We want a puzzle for collectors who already own the usual cubes and want something odd on the desk. It's a hollow dodecahedron twisty puzzle that turns by halves. There are six cuts, each through the middle and parallel to a pair of opposite faces. You grip two halves, twist one by a fifth of a turn or more, pick another cut, and so scramble twelve face colours and sort them again. Plan on 10,000 a year.

The hollowness is what sells it. Every face needs an opening at least 15 mm clear, so you can look straight through to the far side, and the middle must be empty enough to hold a 50 mm ball. The body should be see-through red. Keep it to 105 mm between opposite faces and 260 g, so that it suits two hands. Every cut has to turn either way without end, and after each fifth of a turn all the other cuts must be free at once, with no fiddling. No piece of the shell may come out under the usual 90 N toy pull test.

A plastics moulder will make it. His tools open in a straight line and he has no side slides. Assembly is by hand at a bench, with small hand tools and simple cradles.

The designer's answer:

**What six cuts leave**

The cuts join the midpoints of neighbouring edges. They part the shell into 12 five-sided centres and 20 three-sided corners. Each half carries 6 centres and 10 corners. The 90 N pull is the main load, and it is worst on a corner, which has only three sides to be held by.

A central core with arms is the usual way to hold such pieces, but it would stand in the 50 mm ball and behind the openings. The pieces must hold each other within the shell's thickness.

My first idea is a tongue on each corner and a groove in each centre, since at rest a corner always faces a centre across a cut. Along one side of a cut, though, corners and centres alternate. A tenth of a turn puts corner against corner, and the tongues collide. So both kinds of piece get the same rail, and a third body holds the two rails together. That body can't be a solid ring, because the six rings cross at 30 places and each must break when another turns. Each ring becomes 20 loose sliders: ten links under the sides of the pieces and ten crossings where two cuts meet. That gives 60 links and 30 crossings.

**The track**

The pieces' sliding faces are either spheres about the middle or flats parallel to the cut, so they match at any angle. From the middle outward, the sliders' feet fill radius 32 to 34.8 mm, the pieces' floors 34.9 to 37, the rails reach 39.5 and the sliders' heads run from 39.7 to 41.5. Sideways from the cut there is a stem to 1.9 mm, a rail from 2.1 to 3.2 and a hook from 3.4 to 4.6. The running gaps are 0.2 mm, but only 0.1 mm between the feet and the floors, so that the sliders can't ride far outward.

The head stops a piece from coming out and the foot stops it from going in. The hooks reach 2.3 mm down behind the rails, so the halves can't part.

**Size and openings**

The track needs 4.8 mm on each side of a cut. A 1.3 mm funnel wall behind it puts the opening's wall 6.1 mm from the cut. With the faces 46 mm from the middle, the narrowest part of the opening is 19.9 mm across, and the puzzle weighs about 230 g. At the full 105 mm with the same walls, the weight would grow with the area, to 230 × (105/92)² = 300 g, which is too much. I stay at 92 mm.

**Keeping the rings in line**

A ring that drifts along its cut leaves its crossings part way into the other tracks and blocks them. Two things limit this.

First, the heads bear end to end with a gap of 0.05 mm. Round the ring that makes 20 × 0.05 / sin 63.4° = 1.1 mm of slack. With the ordinary 0.2 mm it would be 4.5 mm, and I estimate that the lead-ins on the rails and floors take back only about 1.5 mm.

Second, each ring must follow one definite half. Spring detents in the sliders would only hold them lightly, and would add tiny parts by the dozen. Instead, one three-lobed shell, the anchor, ties together the three crossings round one corner. This fixes three rings to that corner's half. Each lobe then reaches on between two studs of one of the other three rings and keys that ring too. Its edges follow the paths of passing studs. The anchor lies between radius 28.2 and 31.2 mm, outside the ball that must stay free.

**Material and moulding**

The see-through body rules out acetal, which would slide better. All mouldings are clear red polycarbonate (PC). It is tough, and it takes solvent cement. PC rubs badly on itself when dry, so the tracks get a film of silicone.

At 10,000 puzzles a year the moulder makes 120,000 of each centre part and 600,000 of each link part, so all the PC parts are injection moulded. A one-piece corner would have its track as a groove between cap and floor, and that needs slides. I split each centre and corner into a cap and a base. Both then release in a straight pull, with the rails formed in the open.

The sliders are split into head and foot for the same reason, and because they must close round the rails. A snap joint would need an undercut, so I use a bought 1.7 × 6 mm thread-forming screw, one to a slider, 90 in all. It pulls the foot against the end of the head's stem. That shoulder sets the running gap, and the screw's torque does not.

The colours are 0.15 mm vinyl stickers cut with a steel-rule die: a ring, five triangles and five dots to a face, 132 in all. None bridges a cut.

**The pull on a corner**

Three links share 90 N, so each takes 30 N. I leave out what the crossings add. As a rough case I put the load at the hook's outer edge, 4.6 mm from the cut, and let the head rock about the far edge of its stem. The screw then sees about 30 × (4.6 + 1.85) / 1.85 = 105 N. Over 5 mm of thread that is 105 / (π × 1.7 × 5) = 3.9 MPa in the plastic. The head's 1.8 mm plate bends at about 30 × 2.7 / (7.6 × 1.8² / 6) = 20 MPa, about a third of PC's yield.

The corner cap is cemented over a peg on its base, 18 mm round and 4.5 mm deep, so the joint carries 90 / 81 = 1.1 MPa. A centre shares its pull among five links.

**Putting it together**

1. Cement three crossing feet into the anchor, and lay the feet round them in a cradle.
2. Add bases, then heads over their rails, and drive the screws from inside.
3. Work outward from the anchor until the skeleton closes. The last feet and screws go in through an opening. The longest foot is 16.6 mm, so it passes, and a thin driver reaches the screws from the opposite opening, up to 8° off their axis.
4. Cement on the corner caps, then the centre caps, each straight in.
5. Apply the stickers. Silicone comes last, because it would spoil both cement and adhesive.

**Check against the brief**

- Between opposite faces, 105 mm at most: met, 92.3 mm over the stickers.
- Mass, 260 g at most: met, about 230 g.
- Openings, 15 mm: met, 19.9 mm at the throat. Behind the three openings next to the anchor its eyes reach slightly into the view, which leaves about 18 mm.
- Empty middle, 50 mm ball: met, 56.4 mm inside the anchor.
- See-through red: met in the body. The stickers are opaque.
- Six cuts turning without end: met at nominal sizes, since the rails and floors are all spheres about the middle or flats square to the cut's axis. With moulding tolerances it isn't shown, because heads pass at only 0.05 mm. The feel is to be tested.
- Other cuts free at once after each fifth: not met in a loose grip, otherwise to be tested, and this is the weak spot. With the key's own play of 0.2 mm, I estimate that a crossing can drift up to 1.1 + 0.2 = 1.3 mm of the 1.5 mm that the lead-ins take back. In a loose grip the sliders may ride outward and drift further, and the next move may then need a wiggle. If they rise by the whole 0.1 mm over their feet, the ring gains another 2π × 0.1 = 0.6 mm of slack, and the drift can reach 1.1 + 0.2 + 0.6 = 1.9 mm. With 0.2 mm over the feet it would reach 2.6 mm. Before release the gap at the heads' ends must shrink too, until the worst drift stays under 1.5 mm. Half of it, 0.025 mm, would leave 0.6 + 0.2 + 0.6 = 1.4 mm, but the model doesn't have that yet: the moulder must first show that he can hold it, and that the heads still pass each other as a half turns. The 0.1 mm to spare rests on my estimate of the lead-ins, so their reach must be worked out too. Samples must then turn freely in a loose grip, because tighter sliders rub more. The heads' length can be trimmed in the tool after first samples.
- 90 N pull: to be tested, above all at the screws and cement joints. The rough sums above don't prove a margin: they leave out the screws' preload, and PC can creep and crack round a formed thread. The tightening torque and the thread's lasting hold must be settled before release.
- Straight-opening tools: met without slides. Caps, bases and sliders have no undercut, and the anchor's eyes, which lean 20.9° from the pull, taper by 22° a side and so still release.
- Hand assembly at a bench: to be tested, because the last feet and screws go in through an opening. A year's work is also 900,000 screws and 1.32 million stickers, so a trial build must give the hours per puzzle.

The 0.05 mm at the heads' ends is a trade-off of mine. Link heads pass a ring's side at that gap too, so a long head will rub there before anything else does. This is still open: the moulder's tolerance on length must be set against the gap, and if it doesn't fit, the drift needs another cure, such as longer lead-ins.

design.py (build123d, millimetres) builds the pieces and their assembly, and ends with product, the parts list, where each made piece names the folder of its shop programs. Its other words: bodies: what moves as one, the first standing still; joins: how the copies of a body hold; joints: a tree, each at 0 in the pose drawn; after: joints that move first; lifted: off the floor for this move; followers: pushed along until they touch; order: each copy with the way it comes from, and how far; show: about six seconds of the product at work; pushed: stays until it is moved on; yearly: how many are made in a year; spec: the ratings, loads, sizes and flows of such a product.

FILE: design.py
"""Hollow twelve-sided twisty puzzle that turns by halves on six rings of hidden sliders.

Each moulding has its origin at the puzzle's middle, and points outward along z.
"""
from math import atan, cos, degrees, radians, sin, sqrt, tan

from build123d import *


# The dodecahedron, with angles from a face's axis
FACE = 46  # middle to face
NEXT_FACE = degrees(atan(2))
CROSSING = NEXT_FACE / 2  # to an edge's midpoint, where two cuts cross
CUT = 90 - NEXT_FACE  # to a cut, and so the lean of a centre's sides
CORNER = degrees(atan(tan(radians(CROSSING)) / cos(radians(36))))
CORNER_LEAN, CORNER_TIP = CORNER - CUT, 90 - CORNER - CROSSING  # from a corner's own axis
CENTRE_SHAPE, CORNER_SHAPE = (5, CUT), (3, CORNER_LEAN)
STEP = 72  # one move

PLAY, FIT = 0.2, 0.1  # running gap; gap at cemented seats
END_PLAY, LIFT = 0.05, 0.1  # at the heads' ends, and over the feet: both limit how far a ring drifts
DRAFT, CORE_DRAFT, RAIL_DRAFT = 0.5, 1, 2
ROOM = 62  # reaches past every piece

# The track, as distances from the plane of its cut
STEM_SIDE, POST_SIDE = 1.9, 1.3  # a slider's stem, and the posts that hook a crossing's sides
RAIL_FRONT = STEM_SIDE + PLAY
RAIL_BACK = RAIL_FRONT + 1.1
HOOK_FRONT = RAIL_BACK + PLAY
SLIDER_SIDE = HOOK_FRONT + 1.2
TRACK_SIDE = SLIDER_SIDE + PLAY

# Lead-ins that push a drifted slider home as a turn begins
SHARP_ROUND, BLUNT_ROUND = 0.5, 1.8  # on acute and on obtuse corners
POST_ROUND = 1.1  # on a crossing's obtuse corners, which carry posts
CENTRE_FLOOR_ROUND, CORNER_FLOOR_ROUND = 2.5, 0.7
RAMP, RAMP_RISE = 0.8, 0.6  # on the back of each rail's end
BEVEL, BEVEL_RISE = 0.6, 0.5  # over and under a floor's edge, for a slider that lies high or low

# The track, as radii from the middle
CAVITY, FOOT_TOP = 32, 34.8
THROAT = FOOT_TOP + LIFT
REBATE, FLOOR, RAIL_TOP, HEAD_TOP = 36.2, 37, 39.5, 41.5
HOOK_TIP, HEAD_UNDER = FLOOR + PLAY, RAIL_TOP + PLAY

# Caps and bases
FUNNEL = 6.1  # from a cut to the window's wall, which lies parallel to it
EDGE_ROUND, MOUTH_ROUND, WINDOW_ROUND = 0.7, 0.4, 0.5
WALL, THIN_WALL, ROOT_ROUND = 2, 1.2, 0.5
SEAM_LAND = 0.2  # taken off a cap's widest line, so that the gate's scar stays clear of its neighbour
CENTRE_SKIRT, CORNER_SKIRT = 41.5, 43  # heights of the caps' lower edges
CENTRE_RAIL, CORNER_RAIL, RAIL_LAND = 14.4, 8.8, 0.7  # lengths, and a flat on the crest for the gate
PEG, PEG_ROUND, PEG_TOP = 2.1, 0.8, 47.5  # a corner's three-sided peg, from its axis to a flat
PEG_BORE, SOCKET_BORE = 2.1, 3

# Sliders and their screws
CENTRE_HOOK, CORNER_HOOK, LINK_STEM = 15, 7.6, 6.5  # lengths
HOOK_ROUND, STEM_ROUND, KEY_DEPTH, SEAT_WALL = 1, 1, 0.5, 1
KEY_FIT, FOOT_GAP = 0.05, 1  # feet stay apart when their screws have turned them against their keys
SCREW_D, SCREW_LENGTH, SCREW_HEAD_D, SCREW_HEAD = 1.7, 6, 3.2, 1.4
STEM_ROOT, STEM_END = HEAD_UNDER + 0.5, FOOT_TOP - KEY_DEPTH
SCREW_SEAT = STEM_END - SEAT_WALL
PILOT, CLEARANCE, COUNTERBORE = 1.45, 2, 3.5
STUD_D, STUD_TIP, STUD_TAPER = 7.8, 29.2, 22

# Anchor
ANCHOR_UNDER, ANCHOR_TOP = 28.2, CAVITY - 4 * PLAY  # clear of feet and screw heads that have sunk by all their play
ARM, ARM_ROUND, EYE, EYE_LENGTH, FORK, NOTCH_D = 5.6, 1, 12.4, 9.6, 15.6, 6.4
FORK_FROM, FORK_END = 19.8, 55  # it begins so far from the axis, and ends at this angle

# Stickers
FILM, STICKER_ROUND = 0.15, 0.6
CUT_MARGIN, RIDGE_MARGIN, MOUTH_MARGIN = 1.3, 1, 0.35
DOT_D, DOT_DEPTH = 10, 7
CUT_LINE, RIDGE_LINE = FACE * tan(radians(CUT)), FACE * tan(radians(CROSSING))
MOUTH = CUT_LINE - FUNNEL / cos(radians(CUT))
DOT_HEIGHT = (FACE - FUNNEL * sin(radians(CUT))) / cos(radians(CUT)) - DOT_DEPTH


def ball(radius, mode=Mode.ADD):
    """A sphere about the puzzle's middle, its seam turned away from the piece."""
    Sphere(radius, rotation=(0, 90, 0), mode=mode)


def polygon(sides, to_flat, corner=0):
    """A regular outline with a flat toward +y."""
    with BuildSketch() as outline:
        RegularPolygon(to_flat, sides, major_radius=False, rotation=-90)
        if corner:
            fillet(outline.vertices(), corner)
    return outline.sketch


def rhombus(side, sharp=SHARP_ROUND, blunt=BLUNT_ROUND):
    """Where two tracks overlap, out to a distance side from both cuts."""
    with BuildSketch() as outline:
        Rectangle(ROOM, 2 * side, rotation=CROSSING)
        Rectangle(ROOM, 2 * side, rotation=-CROSSING, mode=Mode.INTERSECT)
        fillet(outline.vertices().sort_by(Axis.Y)[::3], blunt)
        fillet(outline.vertices().sort_by(Axis.X)[::5], sharp)
    return outline.sketch


def disc(diameter):
    with BuildSketch() as outline:
        Circle(diameter / 2)
    return outline.sketch


def prism(outline, start, end, lean=DRAFT):
    """An outline extruded from one height to another, narrowing as it goes."""
    with BuildPart() as body:
        extrude(Pos(0, 0, start) * outline, end - start, dir=(0, 0, 1))
        draft(body.faces().filter_by(Axis.Z, reverse=True), Plane.XY.offset(start), lean if end > start else -lean)
    return body.part


def sector(sides, lean, inset, corner=0, top=ROOM):
    """The room between a centre's or a corner's cuts, set back from them by inset."""
    to_flat = top * tan(radians(lean)) - inset / cos(radians(lean))
    with BuildPart() as room:
        add(prism(polygon(sides, to_flat), top, ANCHOR_UNDER, lean))
        if corner:
            fillet(room.edges().group_by(Axis.Z)[1], corner)
    return room.part


def under_faces(depth):
    """What lies deeper than depth under a corner's three faces."""
    with BuildPart() as room:
        Box(ROOM, ROOM, 2 * ROOM)
        for turn in (0, 120, 240):
            split(bisect_by=Plane(Rot(0, 0, turn) * Rot(-CORNER, 0, 0)).offset(FACE - depth), keep=Keep.BOTTOM)
    return room.part


def inside_skirt(sides, lean, skirt, top):
    return prism(polygon(sides, skirt * tan(radians(lean)) - PLAY / 2 - THIN_WALL, WALL / 2), skirt, top, CORE_DRAFT)


def peg(over=0):
    return prism(polygon(3, PEG + over, PEG_ROUND + over), REBATE, PEG_TOP)


def make_centre_cap():
    with BuildPart() as cap:
        add(sector(*CENTRE_SHAPE, PLAY / 2, top=FACE))
        split(bisect_by=Plane.XY.offset(CENTRE_SKIRT))
        fillet(cap.edges().filter_by_position(Axis.Z, CENTRE_SKIRT + 1, ROOM), EDGE_ROUND)
        extrude(polygon(5, cap.part.bounding_box().max.Y - SEAM_LAND), ROOM, mode=Mode.INTERSECT)
        add(inside_skirt(*CENTRE_SHAPE, CENTRE_SKIRT, FACE - WALL), mode=Mode.SUBTRACT)
        add(sector(*CENTRE_SHAPE, TRACK_SIDE, BLUNT_ROUND, FACE))  # the funnel, from outside and inside
        add(sector(*CENTRE_SHAPE, FUNNEL, WINDOW_ROUND), mode=Mode.SUBTRACT)
        fillet(cap.faces().sort_by(Axis.Z)[-1].inner_wires()[0].edges(), MOUTH_ROUND)
        fillet(cap.faces().filter_by(Plane.XY).sort_by(Axis.Z)[-2].edges(), ROOT_ROUND)
        ball(REBATE, Mode.SUBTRACT)
    return cap.part


def make_corner_cap():
    with BuildPart() as hollow:  # leaves a socket for the base's peg hanging from the tip
        add(inside_skirt(*CORNER_SHAPE, CORNER_SKIRT, ROOM))
        add(prism(polygon(3, PEG + THIN_WALL, PEG_ROUND + THIN_WALL), CORNER_SKIRT, ROOM, -DRAFT), mode=Mode.SUBTRACT)
        add(prism(disc(SOCKET_BORE), CORNER_SKIRT, ROOM))
        add(peg(FIT))
        add(under_faces(WALL), mode=Mode.INTERSECT)
    with BuildPart() as cap:
        add(sector(*CORNER_SHAPE, PLAY / 2))
        add(under_faces(0), mode=Mode.INTERSECT)
        split(bisect_by=Plane.XY.offset(CORNER_SKIRT))
        fillet(cap.edges().filter_by_position(Axis.Z, CORNER_SKIRT + 1, ROOM), EDGE_ROUND)
        extrude(polygon(3, cap.part.bounding_box().max.Y - SEAM_LAND), ROOM, mode=Mode.INTERSECT)
        add(hollow, mode=Mode.SUBTRACT)
    return cap.part


def crest(lean):
    """Where a rail's sliding face ends and its land begins."""
    return (Rot(-lean, 0, 0) * Pos(0, -RAIL_FRONT, sqrt(RAIL_TOP**2 - RAIL_FRONT**2) - RAIL_LAND)).position


def tray(sides, lean, length, tip):
    """A base's curved floor, with a rail along each cut."""
    with BuildPart() as rail:
        with BuildSketch(Plane.XZ.offset(RAIL_FRONT)):
            with Locations((0, THROAT + 0.5)):
                Trapezoid(length, HEAD_TOP - THROAT, 90 - RAIL_DRAFT, align=(Align.CENTER, Align.MIN))
        extrude(amount=RAIL_BACK - RAIL_FRONT)
        back = rail.faces().sort_by(Axis.Y)[0]
        chamfer(back.edges().filter_by(Axis.X, reverse=True), RAMP, RAMP_RISE, reference=back)
    with BuildPart() as base:
        add(sector(sides, lean, RAIL_FRONT, tip))
        ball(FLOOR, Mode.INTERSECT)
        ball(THROAT, Mode.SUBTRACT)
        for side in (0, -1):
            floor = base.faces().filter_by(GeomType.SPHERE).sort_by(Axis.Z)[side]
            chamfer(floor.edges(), BEVEL, BEVEL_RISE, reference=floor)
        with PolarLocations(0, sides):
            add(Rot(-lean, 0, 0) * rail.part)
        ball(RAIL_TOP, Mode.INTERSECT)
        extrude(polygon(sides, crest(lean).Y), ROOM, mode=Mode.INTERSECT)
    return base.part


def make_centre_base():
    with BuildPart() as rebate:  # takes the end of the cap's funnel
        add(sector(*CENTRE_SHAPE, TRACK_SIDE - FIT, BLUNT_ROUND))
        ball(REBATE, Mode.SUBTRACT)
    with BuildPart() as base:
        add(tray(*CENTRE_SHAPE, CENTRE_RAIL, CENTRE_FLOOR_ROUND))
        add(sector(*CENTRE_SHAPE, FUNNEL, WINDOW_ROUND), mode=Mode.SUBTRACT)
        add(rebate, mode=Mode.SUBTRACT)
    return base.part


def make_corner_base():
    with BuildPart() as base:
        add(tray(*CORNER_SHAPE, CORNER_RAIL, CORNER_FLOOR_ROUND))
        add(peg())
        add(prism(disc(PEG_BORE), THROAT - 1, PEG_TOP), mode=Mode.SUBTRACT)
    return base.part


def link_plate(under, top, gap, blunt=BLUNT_ROUND):
    """A link's curved plate: its ends lie parallel to the two cuts that cross its ring."""
    with BuildSketch() as strip:
        Rectangle(ROOM, 2 * SLIDER_SIDE)
    with BuildPart() as plate:
        add(prism(strip.sketch, top, under - 3))
        for side in (1, -1):
            cut = Plane(Rot(0, side * STEP / 4, 0) * Rot(0, 0, -side * NEXT_FACE) * Rot(90, 0, 0))
            split(bisect_by=cut.offset(SLIDER_SIDE + gap))
        for side, radius in ((0, SHARP_ROUND), (-1, blunt)):
            fillet(plate.faces().sort_by(Axis.Y)[side].edges().filter_by(Axis.X, reverse=True), radius)
        ball(top, Mode.INTERSECT)
        ball(under, Mode.SUBTRACT)
    return plate.part


def crossing_plate(under, top):
    with BuildPart() as plate:
        add(prism(rhombus(SLIDER_SIDE, blunt=POST_ROUND), top, under - 3))
        ball(top, Mode.INTERSECT)
        ball(under, Mode.SUBTRACT)
    return plate.part


def link_stem(over=0):
    with BuildSketch() as outline:
        SlotOverall(LINK_STEM + 2 * over, 2 * (STEM_SIDE + over))
    return prism(outline.sketch, STEM_ROOT, STEM_END)


def crossing_stem(over=0):
    return prism(rhombus(STEM_SIDE + over, STEM_ROUND + over, BLUNT_ROUND + over), STEM_ROOT, STEM_END)


def stud(over=0, tip=STUD_TIP):
    return prism(disc(STUD_D + 2 * over), CAVITY, tip, STUD_TAPER)


def head(plate, hooks, stem):
    """A slider's outer half: hooks reach down behind the rails, and a stem between them takes the screw."""
    with BuildPart() as channel:
        ball(HEAD_UNDER)
        for hook in hooks.faces():
            add(prism(hook, HEAD_UNDER, FOOT_TOP), mode=Mode.SUBTRACT)
    with BuildPart() as part:
        add(plate)
        add(channel, mode=Mode.SUBTRACT)
        add(stem())
        with Locations((0, 0, HEAD_TOP)):
            Hole(PILOT / 2)
    return part.part


def foot(plate, stem, *extras):
    """A slider's inner half, keyed to the end of the stem."""
    with BuildPart() as part:
        add([plate, *extras])
        add(stem(KEY_FIT), mode=Mode.SUBTRACT)
        with Locations(Location((0, 0, STUD_TIP), (180, 0, 0))):
            CounterBoreHole(CLEARANCE / 2, COUNTERBORE / 2, SCREW_SEAT - STUD_TIP)
    return part.part


def make_link_head():
    with BuildSketch() as hooks:
        for side, length in ((1, CORNER_HOOK), (-1, CENTRE_HOOK)):
            with Locations((0, side * SLIDER_SIDE)):
                RectangleRounded(length, 2 * (SLIDER_SIDE - HOOK_FRONT), HOOK_ROUND)
    return head(link_plate(HOOK_TIP, HEAD_TOP, END_PLAY), hooks.sketch, link_stem)


def make_crossing_head():
    with BuildSketch() as hooks:  # eight posts, left between the channels of two tracks
        add(rhombus(SLIDER_SIDE + 1))
        add(rhombus(STEM_SIDE), mode=Mode.SUBTRACT)
        with Locations(Rot(0, 0, CROSSING), Rot(0, 0, -CROSSING)), GridLocations(0, HOOK_FRONT + POST_SIDE, 1, 2):
            Rectangle(ROOM, HOOK_FRONT - POST_SIDE + 2 * SHARP_ROUND, mode=Mode.SUBTRACT)
        offset(amount=SHARP_ROUND)
    return head(crossing_plate(HOOK_TIP, HEAD_TOP), hooks.sketch, crossing_stem)


def make_link_foot():
    return foot(link_plate(CAVITY, FOOT_TOP, FOOT_GAP, SHARP_ROUND), link_stem)


def make_crossing_foot():
    return foot(crossing_plate(CAVITY, FOOT_TOP), crossing_stem, stud())


def make_anchor():
    """Ties three rings to one corner by its eyes, and keys the other three by its forks."""
    with BuildSketch() as plan:
        with Locations((0, ARM / 4)):  # the three arms overlap at the hub
            Rectangle(ARM, ANCHOR_TOP, align=(Align.CENTER, Align.MAX))
        with Locations((0, -(ANCHOR_UNDER + ANCHOR_TOP) / 2 * sin(radians(CORNER_TIP)))):
            SlotOverall(EYE, EYE_LENGTH)
        with Locations((0, -FORK_FROM)):
            Rectangle(FORK, ANCHOR_TOP - FORK_FROM, align=(Align.CENTER, Align.MAX))
        fillet(plan.vertices().filter_by(lambda v: abs(v.X) < ARM / 2 + FIT and v.Y < 0), ARM_ROUND)
    with BuildPart() as lobe:
        add(prism(plan.sketch, ANCHOR_TOP, ANCHOR_UNDER / 3))
        split(bisect_by=Plane(Rot(FORK_END - 90, 0, 0)))
        with Locations(Rot(FORK_END, 0, 0)):  # lets a link's screw pass
            Cylinder(NOTCH_D / 2, 2 * ROOM, mode=Mode.SUBTRACT)
        add(Rot(CORNER_TIP, 0, 0) * stud(FIT / 2, ANCHOR_UNDER - 1), mode=Mode.SUBTRACT)
    with BuildPart() as path:  # swept by the studs of a turning half
        with BuildSketch(Plane.XZ):
            with Locations(Rot(0, 0, 90 - CROSSING)), Locations((0, -CAVITY)):
                Trapezoid(STUD_D + 2 * PLAY, CAVITY - ANCHOR_UNDER + 1, 90 - STUD_TAPER, align=(Align.CENTER, Align.MIN))
        revolve()
    with BuildPart() as anchor:
        with PolarLocations(0, 3):
            add(lobe)
        ball(ANCHOR_TOP, Mode.INTERSECT)
        ball(ANCHOR_UNDER, Mode.SUBTRACT)
        with PolarLocations(0, 3):
            add(Rot(90 - CORNER_LEAN, 0, 0) * Rot(0, 0, -90) * path.part, mode=Mode.SUBTRACT)
    return anchor.part


def make_screw():
    # Thread-forming pan head; its thread and point are left plain
    with BuildPart() as screw:
        Cylinder(SCREW_HEAD_D / 2, SCREW_HEAD, align=(Align.CENTER, Align.CENTER, Align.MIN))
        fillet(screw.edges().sort_by(Axis.Z)[-1], 0.5)
        extrude(disc(SCREW_D), -SCREW_LENGTH)
        with BuildSketch(Plane.XY.offset(SCREW_HEAD)):
            Rectangle(1.8, 0.45)
            Rectangle(0.45, 1.8)
        extrude(amount=-0.9, mode=Mode.SUBTRACT)
    return screw.part


def make_ring():
    with BuildPart() as sticker:
        with BuildSketch():
            add(polygon(5, CUT_LINE - CUT_MARGIN, STICKER_ROUND))
            add(polygon(5, MOUTH + MOUTH_MARGIN, STICKER_ROUND), mode=Mode.SUBTRACT)
        extrude(amount=FILM)
    return sticker.part


def make_triangle():
    """Its origin is the middle of the face that it lies on."""
    with BuildPart() as sticker:
        with BuildSketch() as outline:
            add(polygon(5, RIDGE_LINE - RIDGE_MARGIN), rotation=180)
            split(bisect_by=Plane.ZX.offset(CUT_LINE + CUT_MARGIN))
            fillet(outline.vertices(), STICKER_ROUND)
        extrude(amount=FILM)
    return sticker.part


def make_dot():
    with BuildPart() as sticker:
        extrude(disc(DOT_D), FILM)
    return sticker.part


def axis(place):
    return Plane(place).z_dir


def distinct(places):
    return [p for k, p in enumerate(places) if all(axis(p).get_angle(axis(q)) > 1 for q in places[:k])]


# Places: the top face and the five round it, from the front toward the right, then the same six turned over
MIDDLE = Pos(0, 0, FACE + FILM)
UPPER = [Rot(0, 0, 0)] + [Rot(0, 0, STEP * k) * Rot(NEXT_FACE, 0, 180) for k in range(5)]
FACES = [MIDDLE * Rot(over, 0, 0) * face for over in (0, 180) for face in UPPER]
FIFTHS = [[face * Rot(0, 0, STEP * k) for k in range(5)] for face in FACES]
LINKS = [fifth * Rot(-CUT, 0, 0) for fifths in FIFTHS for fifth in fifths]
CORNERS = distinct([link * Rot(-CORNER_LEAN, 0, 180) for link in LINKS])
CROSSINGS = distinct([link * Rot(CUT + CROSSING, 0, 0) for link in LINKS])
ANCHOR = FIFTHS[1][0] * Rot(-CORNER, 0, 180)  # under the front face's lowest corner

# One colour a face
COLOURS = {"Orange": "#ff7a14", "Yellow": "#fff21e", "Lime": "#8fd63c", "Grey": "#9a9c9e", "Sky": "#58b4f0", "Lilac": "#eab0ee",
           "Purple": "#7232a0", "Red": "#f04a3c", "Pink": "#ff7fb8", "Blue": "#1c3a9e", "White": "#ffffff", "Green": "#1fa874"}
PLACES = {"Centre cap": FACES, "Centre base": FACES, "Corner cap": CORNERS, "Corner base": CORNERS,
          "Link head": LINKS, "Link foot": LINKS, "Crossing head": CROSSINGS, "Crossing foot": CROSSINGS, "Anchor": [ANCHOR]}
MOULDED = list(PLACES)
PLACES["Screw"] = [slider * Pos(0, 0, SCREW_SEAT) * Rot(180, 0, 0) for slider in LINKS + CROSSINGS]
for colour, fifths in zip(COLOURS, FIFTHS):
    PLACES[f"{colour} ring"] = [fifths[0] * Pos(0, 0, FACE)]
    PLACES[f"{colour} triangle"] = [fifth * Pos(0, 0, FACE) for fifth in fifths]
    PLACES[f"{colour} dot"] = [fifth * Rot(-CUT, 0, 0) * Pos(0, -FUNNEL, DOT_HEIGHT) * Rot(90, 0, 0) for fifth in fifths]


def copies(name, piece):
    return [place * piece for place in PLACES[name]]


if __name__ == "__main__":
    ring, triangle, dot = make_ring(), make_triangle(), make_dot()
    assembly = Compound(children=[
        *copies("Centre cap", make_centre_cap()),  # Centre cap
        *copies("Centre base", make_centre_base()),  # Centre base
        *copies("Corner cap", make_corner_cap()),  # Corner cap
        *copies("Corner base", make_corner_base()),  # Corner base
        *copies("Link head", make_link_head()),  # Link head
        *copies("Link foot", make_link_foot()),  # Link foot
        *copies("Crossing head", make_crossing_head()),  # Crossing head
        *copies("Crossing foot", make_crossing_foot()),  # Crossing foot
        *copies("Anchor", make_anchor()),  # Anchor
        *copies("Screw", make_screw()),  # Screw
        *copies("Orange ring", ring),  # Orange ring
        *copies("Orange triangle", triangle),  # Orange triangle
        *copies("Orange dot", dot),  # Orange dot
        *copies("Yellow ring", ring),  # Yellow ring
        *copies("Yellow triangle", triangle),  # Yellow triangle
        *copies("Yellow dot", dot),  # Yellow dot
        *copies("Lime ring", ring),  # Lime ring
        *copies("Lime triangle", triangle),  # Lime triangle
        *copies("Lime dot", dot),  # Lime dot
        *copies("Grey ring", ring),  # Grey ring
        *copies("Grey triangle", triangle),  # Grey triangle
        *copies("Grey dot", dot),  # Grey dot
        *copies("Sky ring", ring),  # Sky ring
        *copies("Sky triangle", triangle),  # Sky triangle
        *copies("Sky dot", dot),  # Sky dot
        *copies("Lilac ring", ring),  # Lilac ring
        *copies("Lilac triangle", triangle),  # Lilac triangle
        *copies("Lilac dot", dot),  # Lilac dot
        *copies("Red ring", ring),  # Red ring
        *copies("Red triangle", triangle),  # Red triangle
        *copies("Red dot", dot),  # Red dot
        *copies("Purple ring", ring),  # Purple ring
        *copies("Purple triangle", triangle),  # Purple triangle
        *copies("Purple dot", dot),  # Purple dot
        *copies("Pink ring", ring),  # Pink ring
        *copies("Pink triangle", triangle),  # Pink triangle
        *copies("Pink dot", dot),  # Pink dot
        *copies("Blue ring", ring),  # Blue ring
        *copies("Blue triangle", triangle),  # Blue triangle
        *copies("Blue dot", dot),  # Blue dot
        *copies("White ring", ring),  # White ring
        *copies("White triangle", triangle),  # White triangle
        *copies("White dot", dot),  # White dot
        *copies("Green ring", ring),  # Green ring
        *copies("Green triangle", triangle),  # Green triangle
        *copies("Green dot", dot),  # Green dot
    ])


def named(*pieces):
    """Each copy of these pieces by name, with its place."""
    return {f"{piece}-{k}": place for piece in pieces for k, place in enumerate(PLACES[piece], 1)}


def outward(place):
    """The way from the puzzle's middle to a copy."""
    shift = place.position - MIDDLE.position
    return shift.normalized() if shift.length > 1 else axis(place)


def nearest(piece, way, count=1):
    places = named(piece)
    return sorted(places, key=lambda copy: way.get_angle(axis(places[copy])))[:count]


def from_outside(copy, place):
    return {"put": [copy], "from": axis(place), "travel": 30}


def from_cavity(copy, place):
    """In through the window that lies furthest from the anchor, then outward onto its seat."""
    window = min((axis(face) for face in FACES), key=axis(ANCHOR).dot)
    return {"put": [copy], "path": [-CAVITY * outward(place), ROOM * window]}

def skeleton():
    """The shell grows outward from the anchor. A link is closed once its bases are there, a crossing after its links."""
    lag, on_anchor = {"Link": 28, "Crossing": 47}, 102  # degrees from the anchor's axis
    first, later = [from_outside("Anchor-1", ANCHOR)], []
    for base, place in named("Centre base", "Corner base").items():
        later.append((axis(place).get_angle(axis(ANCHOR)), [from_outside(base, place)]))
    sliders = zip(named("Link head", "Crossing head").items(), named("Link foot", "Crossing foot"), named("Screw").items())
    for (top, place), under, screw in sliders:
        turn = axis(place).get_angle(axis(ANCHOR)) + lag[top.split()[0]]
        if turn < on_anchor:  # these feet are laid on and round the anchor before the bases come
            first.append(from_outside(under, place))
            later.append((turn, [from_outside(top, place), from_cavity(*screw)]))
        else:
            later.append((turn, [from_outside(top, place), from_cavity(under, place), from_cavity(*screw)]))
    return first + [step for _, steps in sorted(later, key=lambda item: item[0]) for step in steps]


STICKERS = [[f"{colour} {shape}" for shape in ("ring", "triangle", "dot")] for colour in COLOURS]
CEMENTED = [[cap, cap.replace("cap", "base"), "glue"] for cap in named("Centre cap", "Corner cap")]
CEMENTED += [["Anchor-1", under, "glue"] for under in nearest("Crossing foot", axis(ANCHOR), 3)]
STUCK = []
for number, (rings, triangles, dots) in enumerate(STICKERS, 1):
    STUCK += [[copy, f"Centre cap-{number}", "glue"] for copy in named(rings, dots)]
    STUCK += [[copy, *nearest("Corner cap", axis(place * Rot(-CORNER, 0, 0))), "glue"] for copy, place in named(triangles).items()]

# All six cuts turn without end, in any order, and each cut's ring stays with the anchor's half. Joints form a tree,
# so only the level cut and one slanted cut stand here, parting the puzzle into four quarters
UP, SLANT = axis(FACES[0]), axis(FACES[3])
SLANT_BEFORE = SLANT.rotate(Axis.Z, -STEP)
QUARTERS = {"anchor quarter": [], "lower quarter": [], "upper quarter": [], "far quarter": []}
for copy, place in named(*MOULDED, "Screw").items():
    upper = outward(place).dot(UP) > 0.1
    tilted = outward(place).dot(SLANT_BEFORE if upper else SLANT) > 0.1
    list(QUARTERS.values())[2 * upper + tilted].extend([copy, *(sticker for sticker, cap, _ in STUCK if cap == copy)])

product = {
    "name": "Hollow dodecahedral twisty puzzle",
    "yearly": 10000,
    "pieces": {
        **{name: {"folder": name.lower().replace(" ", "_"), "material": "PC", "finish": "#b83434 transparent plastic"} for name in MOULDED},
        **{name: {"folder": name.split()[1], "material": "PVC", "finish": f"{shade} plastic"}
           for names, shade in zip(STICKERS, COLOURS.values()) for name in names},  # self-adhesive vinyl, cut on a liner
        "Screw": {"bought": f"TAPPING {SCREW_D}x{SCREW_LENGTH}"},
    },
    "bodies": QUARTERS,
    "joins": CEMENTED + STUCK,  # solvent cement, and the stickers' own adhesive
    "joints": [
        {"name": "twist", "type": "hinge", "on": "anchor quarter", "moves": "upper quarter", "at": MIDDLE.position, "axis": UP},
        {"name": "slant", "type": "hinge", "on": "anchor quarter", "moves": "lower quarter", "at": MIDDLE.position, "axis": SLANT,
         "after": {"twist": STEP}, "lifted": True},  # free after any whole number of moves, also none
        {"name": "far twist", "type": "hinge", "on": "lower quarter", "moves": "far quarter", "at": MIDDLE.position, "axis": UP},  # the level cut again
    ],
    "followers": [  # the hand turns both upper quarters as one half; here one pushes the other, either way
        {"joint": "far twist", "between": ["Link head-9", "Crossing head-6"], "pushed": True},
        {"joint": "far twist", "between": ["Link head-18", "Crossing head-15"], "pushed": True},
    ],
    # A cradle holds the loose bases, and the tracks get their silicone after the stickers are on. Once the far side is
    # closed, the screwdriver comes through the opposite window, up to 8 degrees off the screw's axis
    "order": skeleton() + [from_outside(*cap) for cap in named("Corner cap", "Centre cap").items()]
    + [{"put": list(named(*names)), "from": axis(face), "travel": 30} for names, face in zip(STICKERS, FACES)],
    "show": [{"move": {"twist": STEP}, "seconds": 1.3}, {"move": {"slant": STEP}, "seconds": 1.3},
             {"move": {"slant": 0}, "seconds": 1.2}, {"move": {"twist": 360}, "seconds": 2.4}],
    "spec": {"size": [None, None, 2 * (FACE + FILM)], "grams": 230,
             "loads": [{"on": "Corner cap-1", "newtons": 90, "way": axis(CORNERS[0])}]},  # a toy's pull test
}
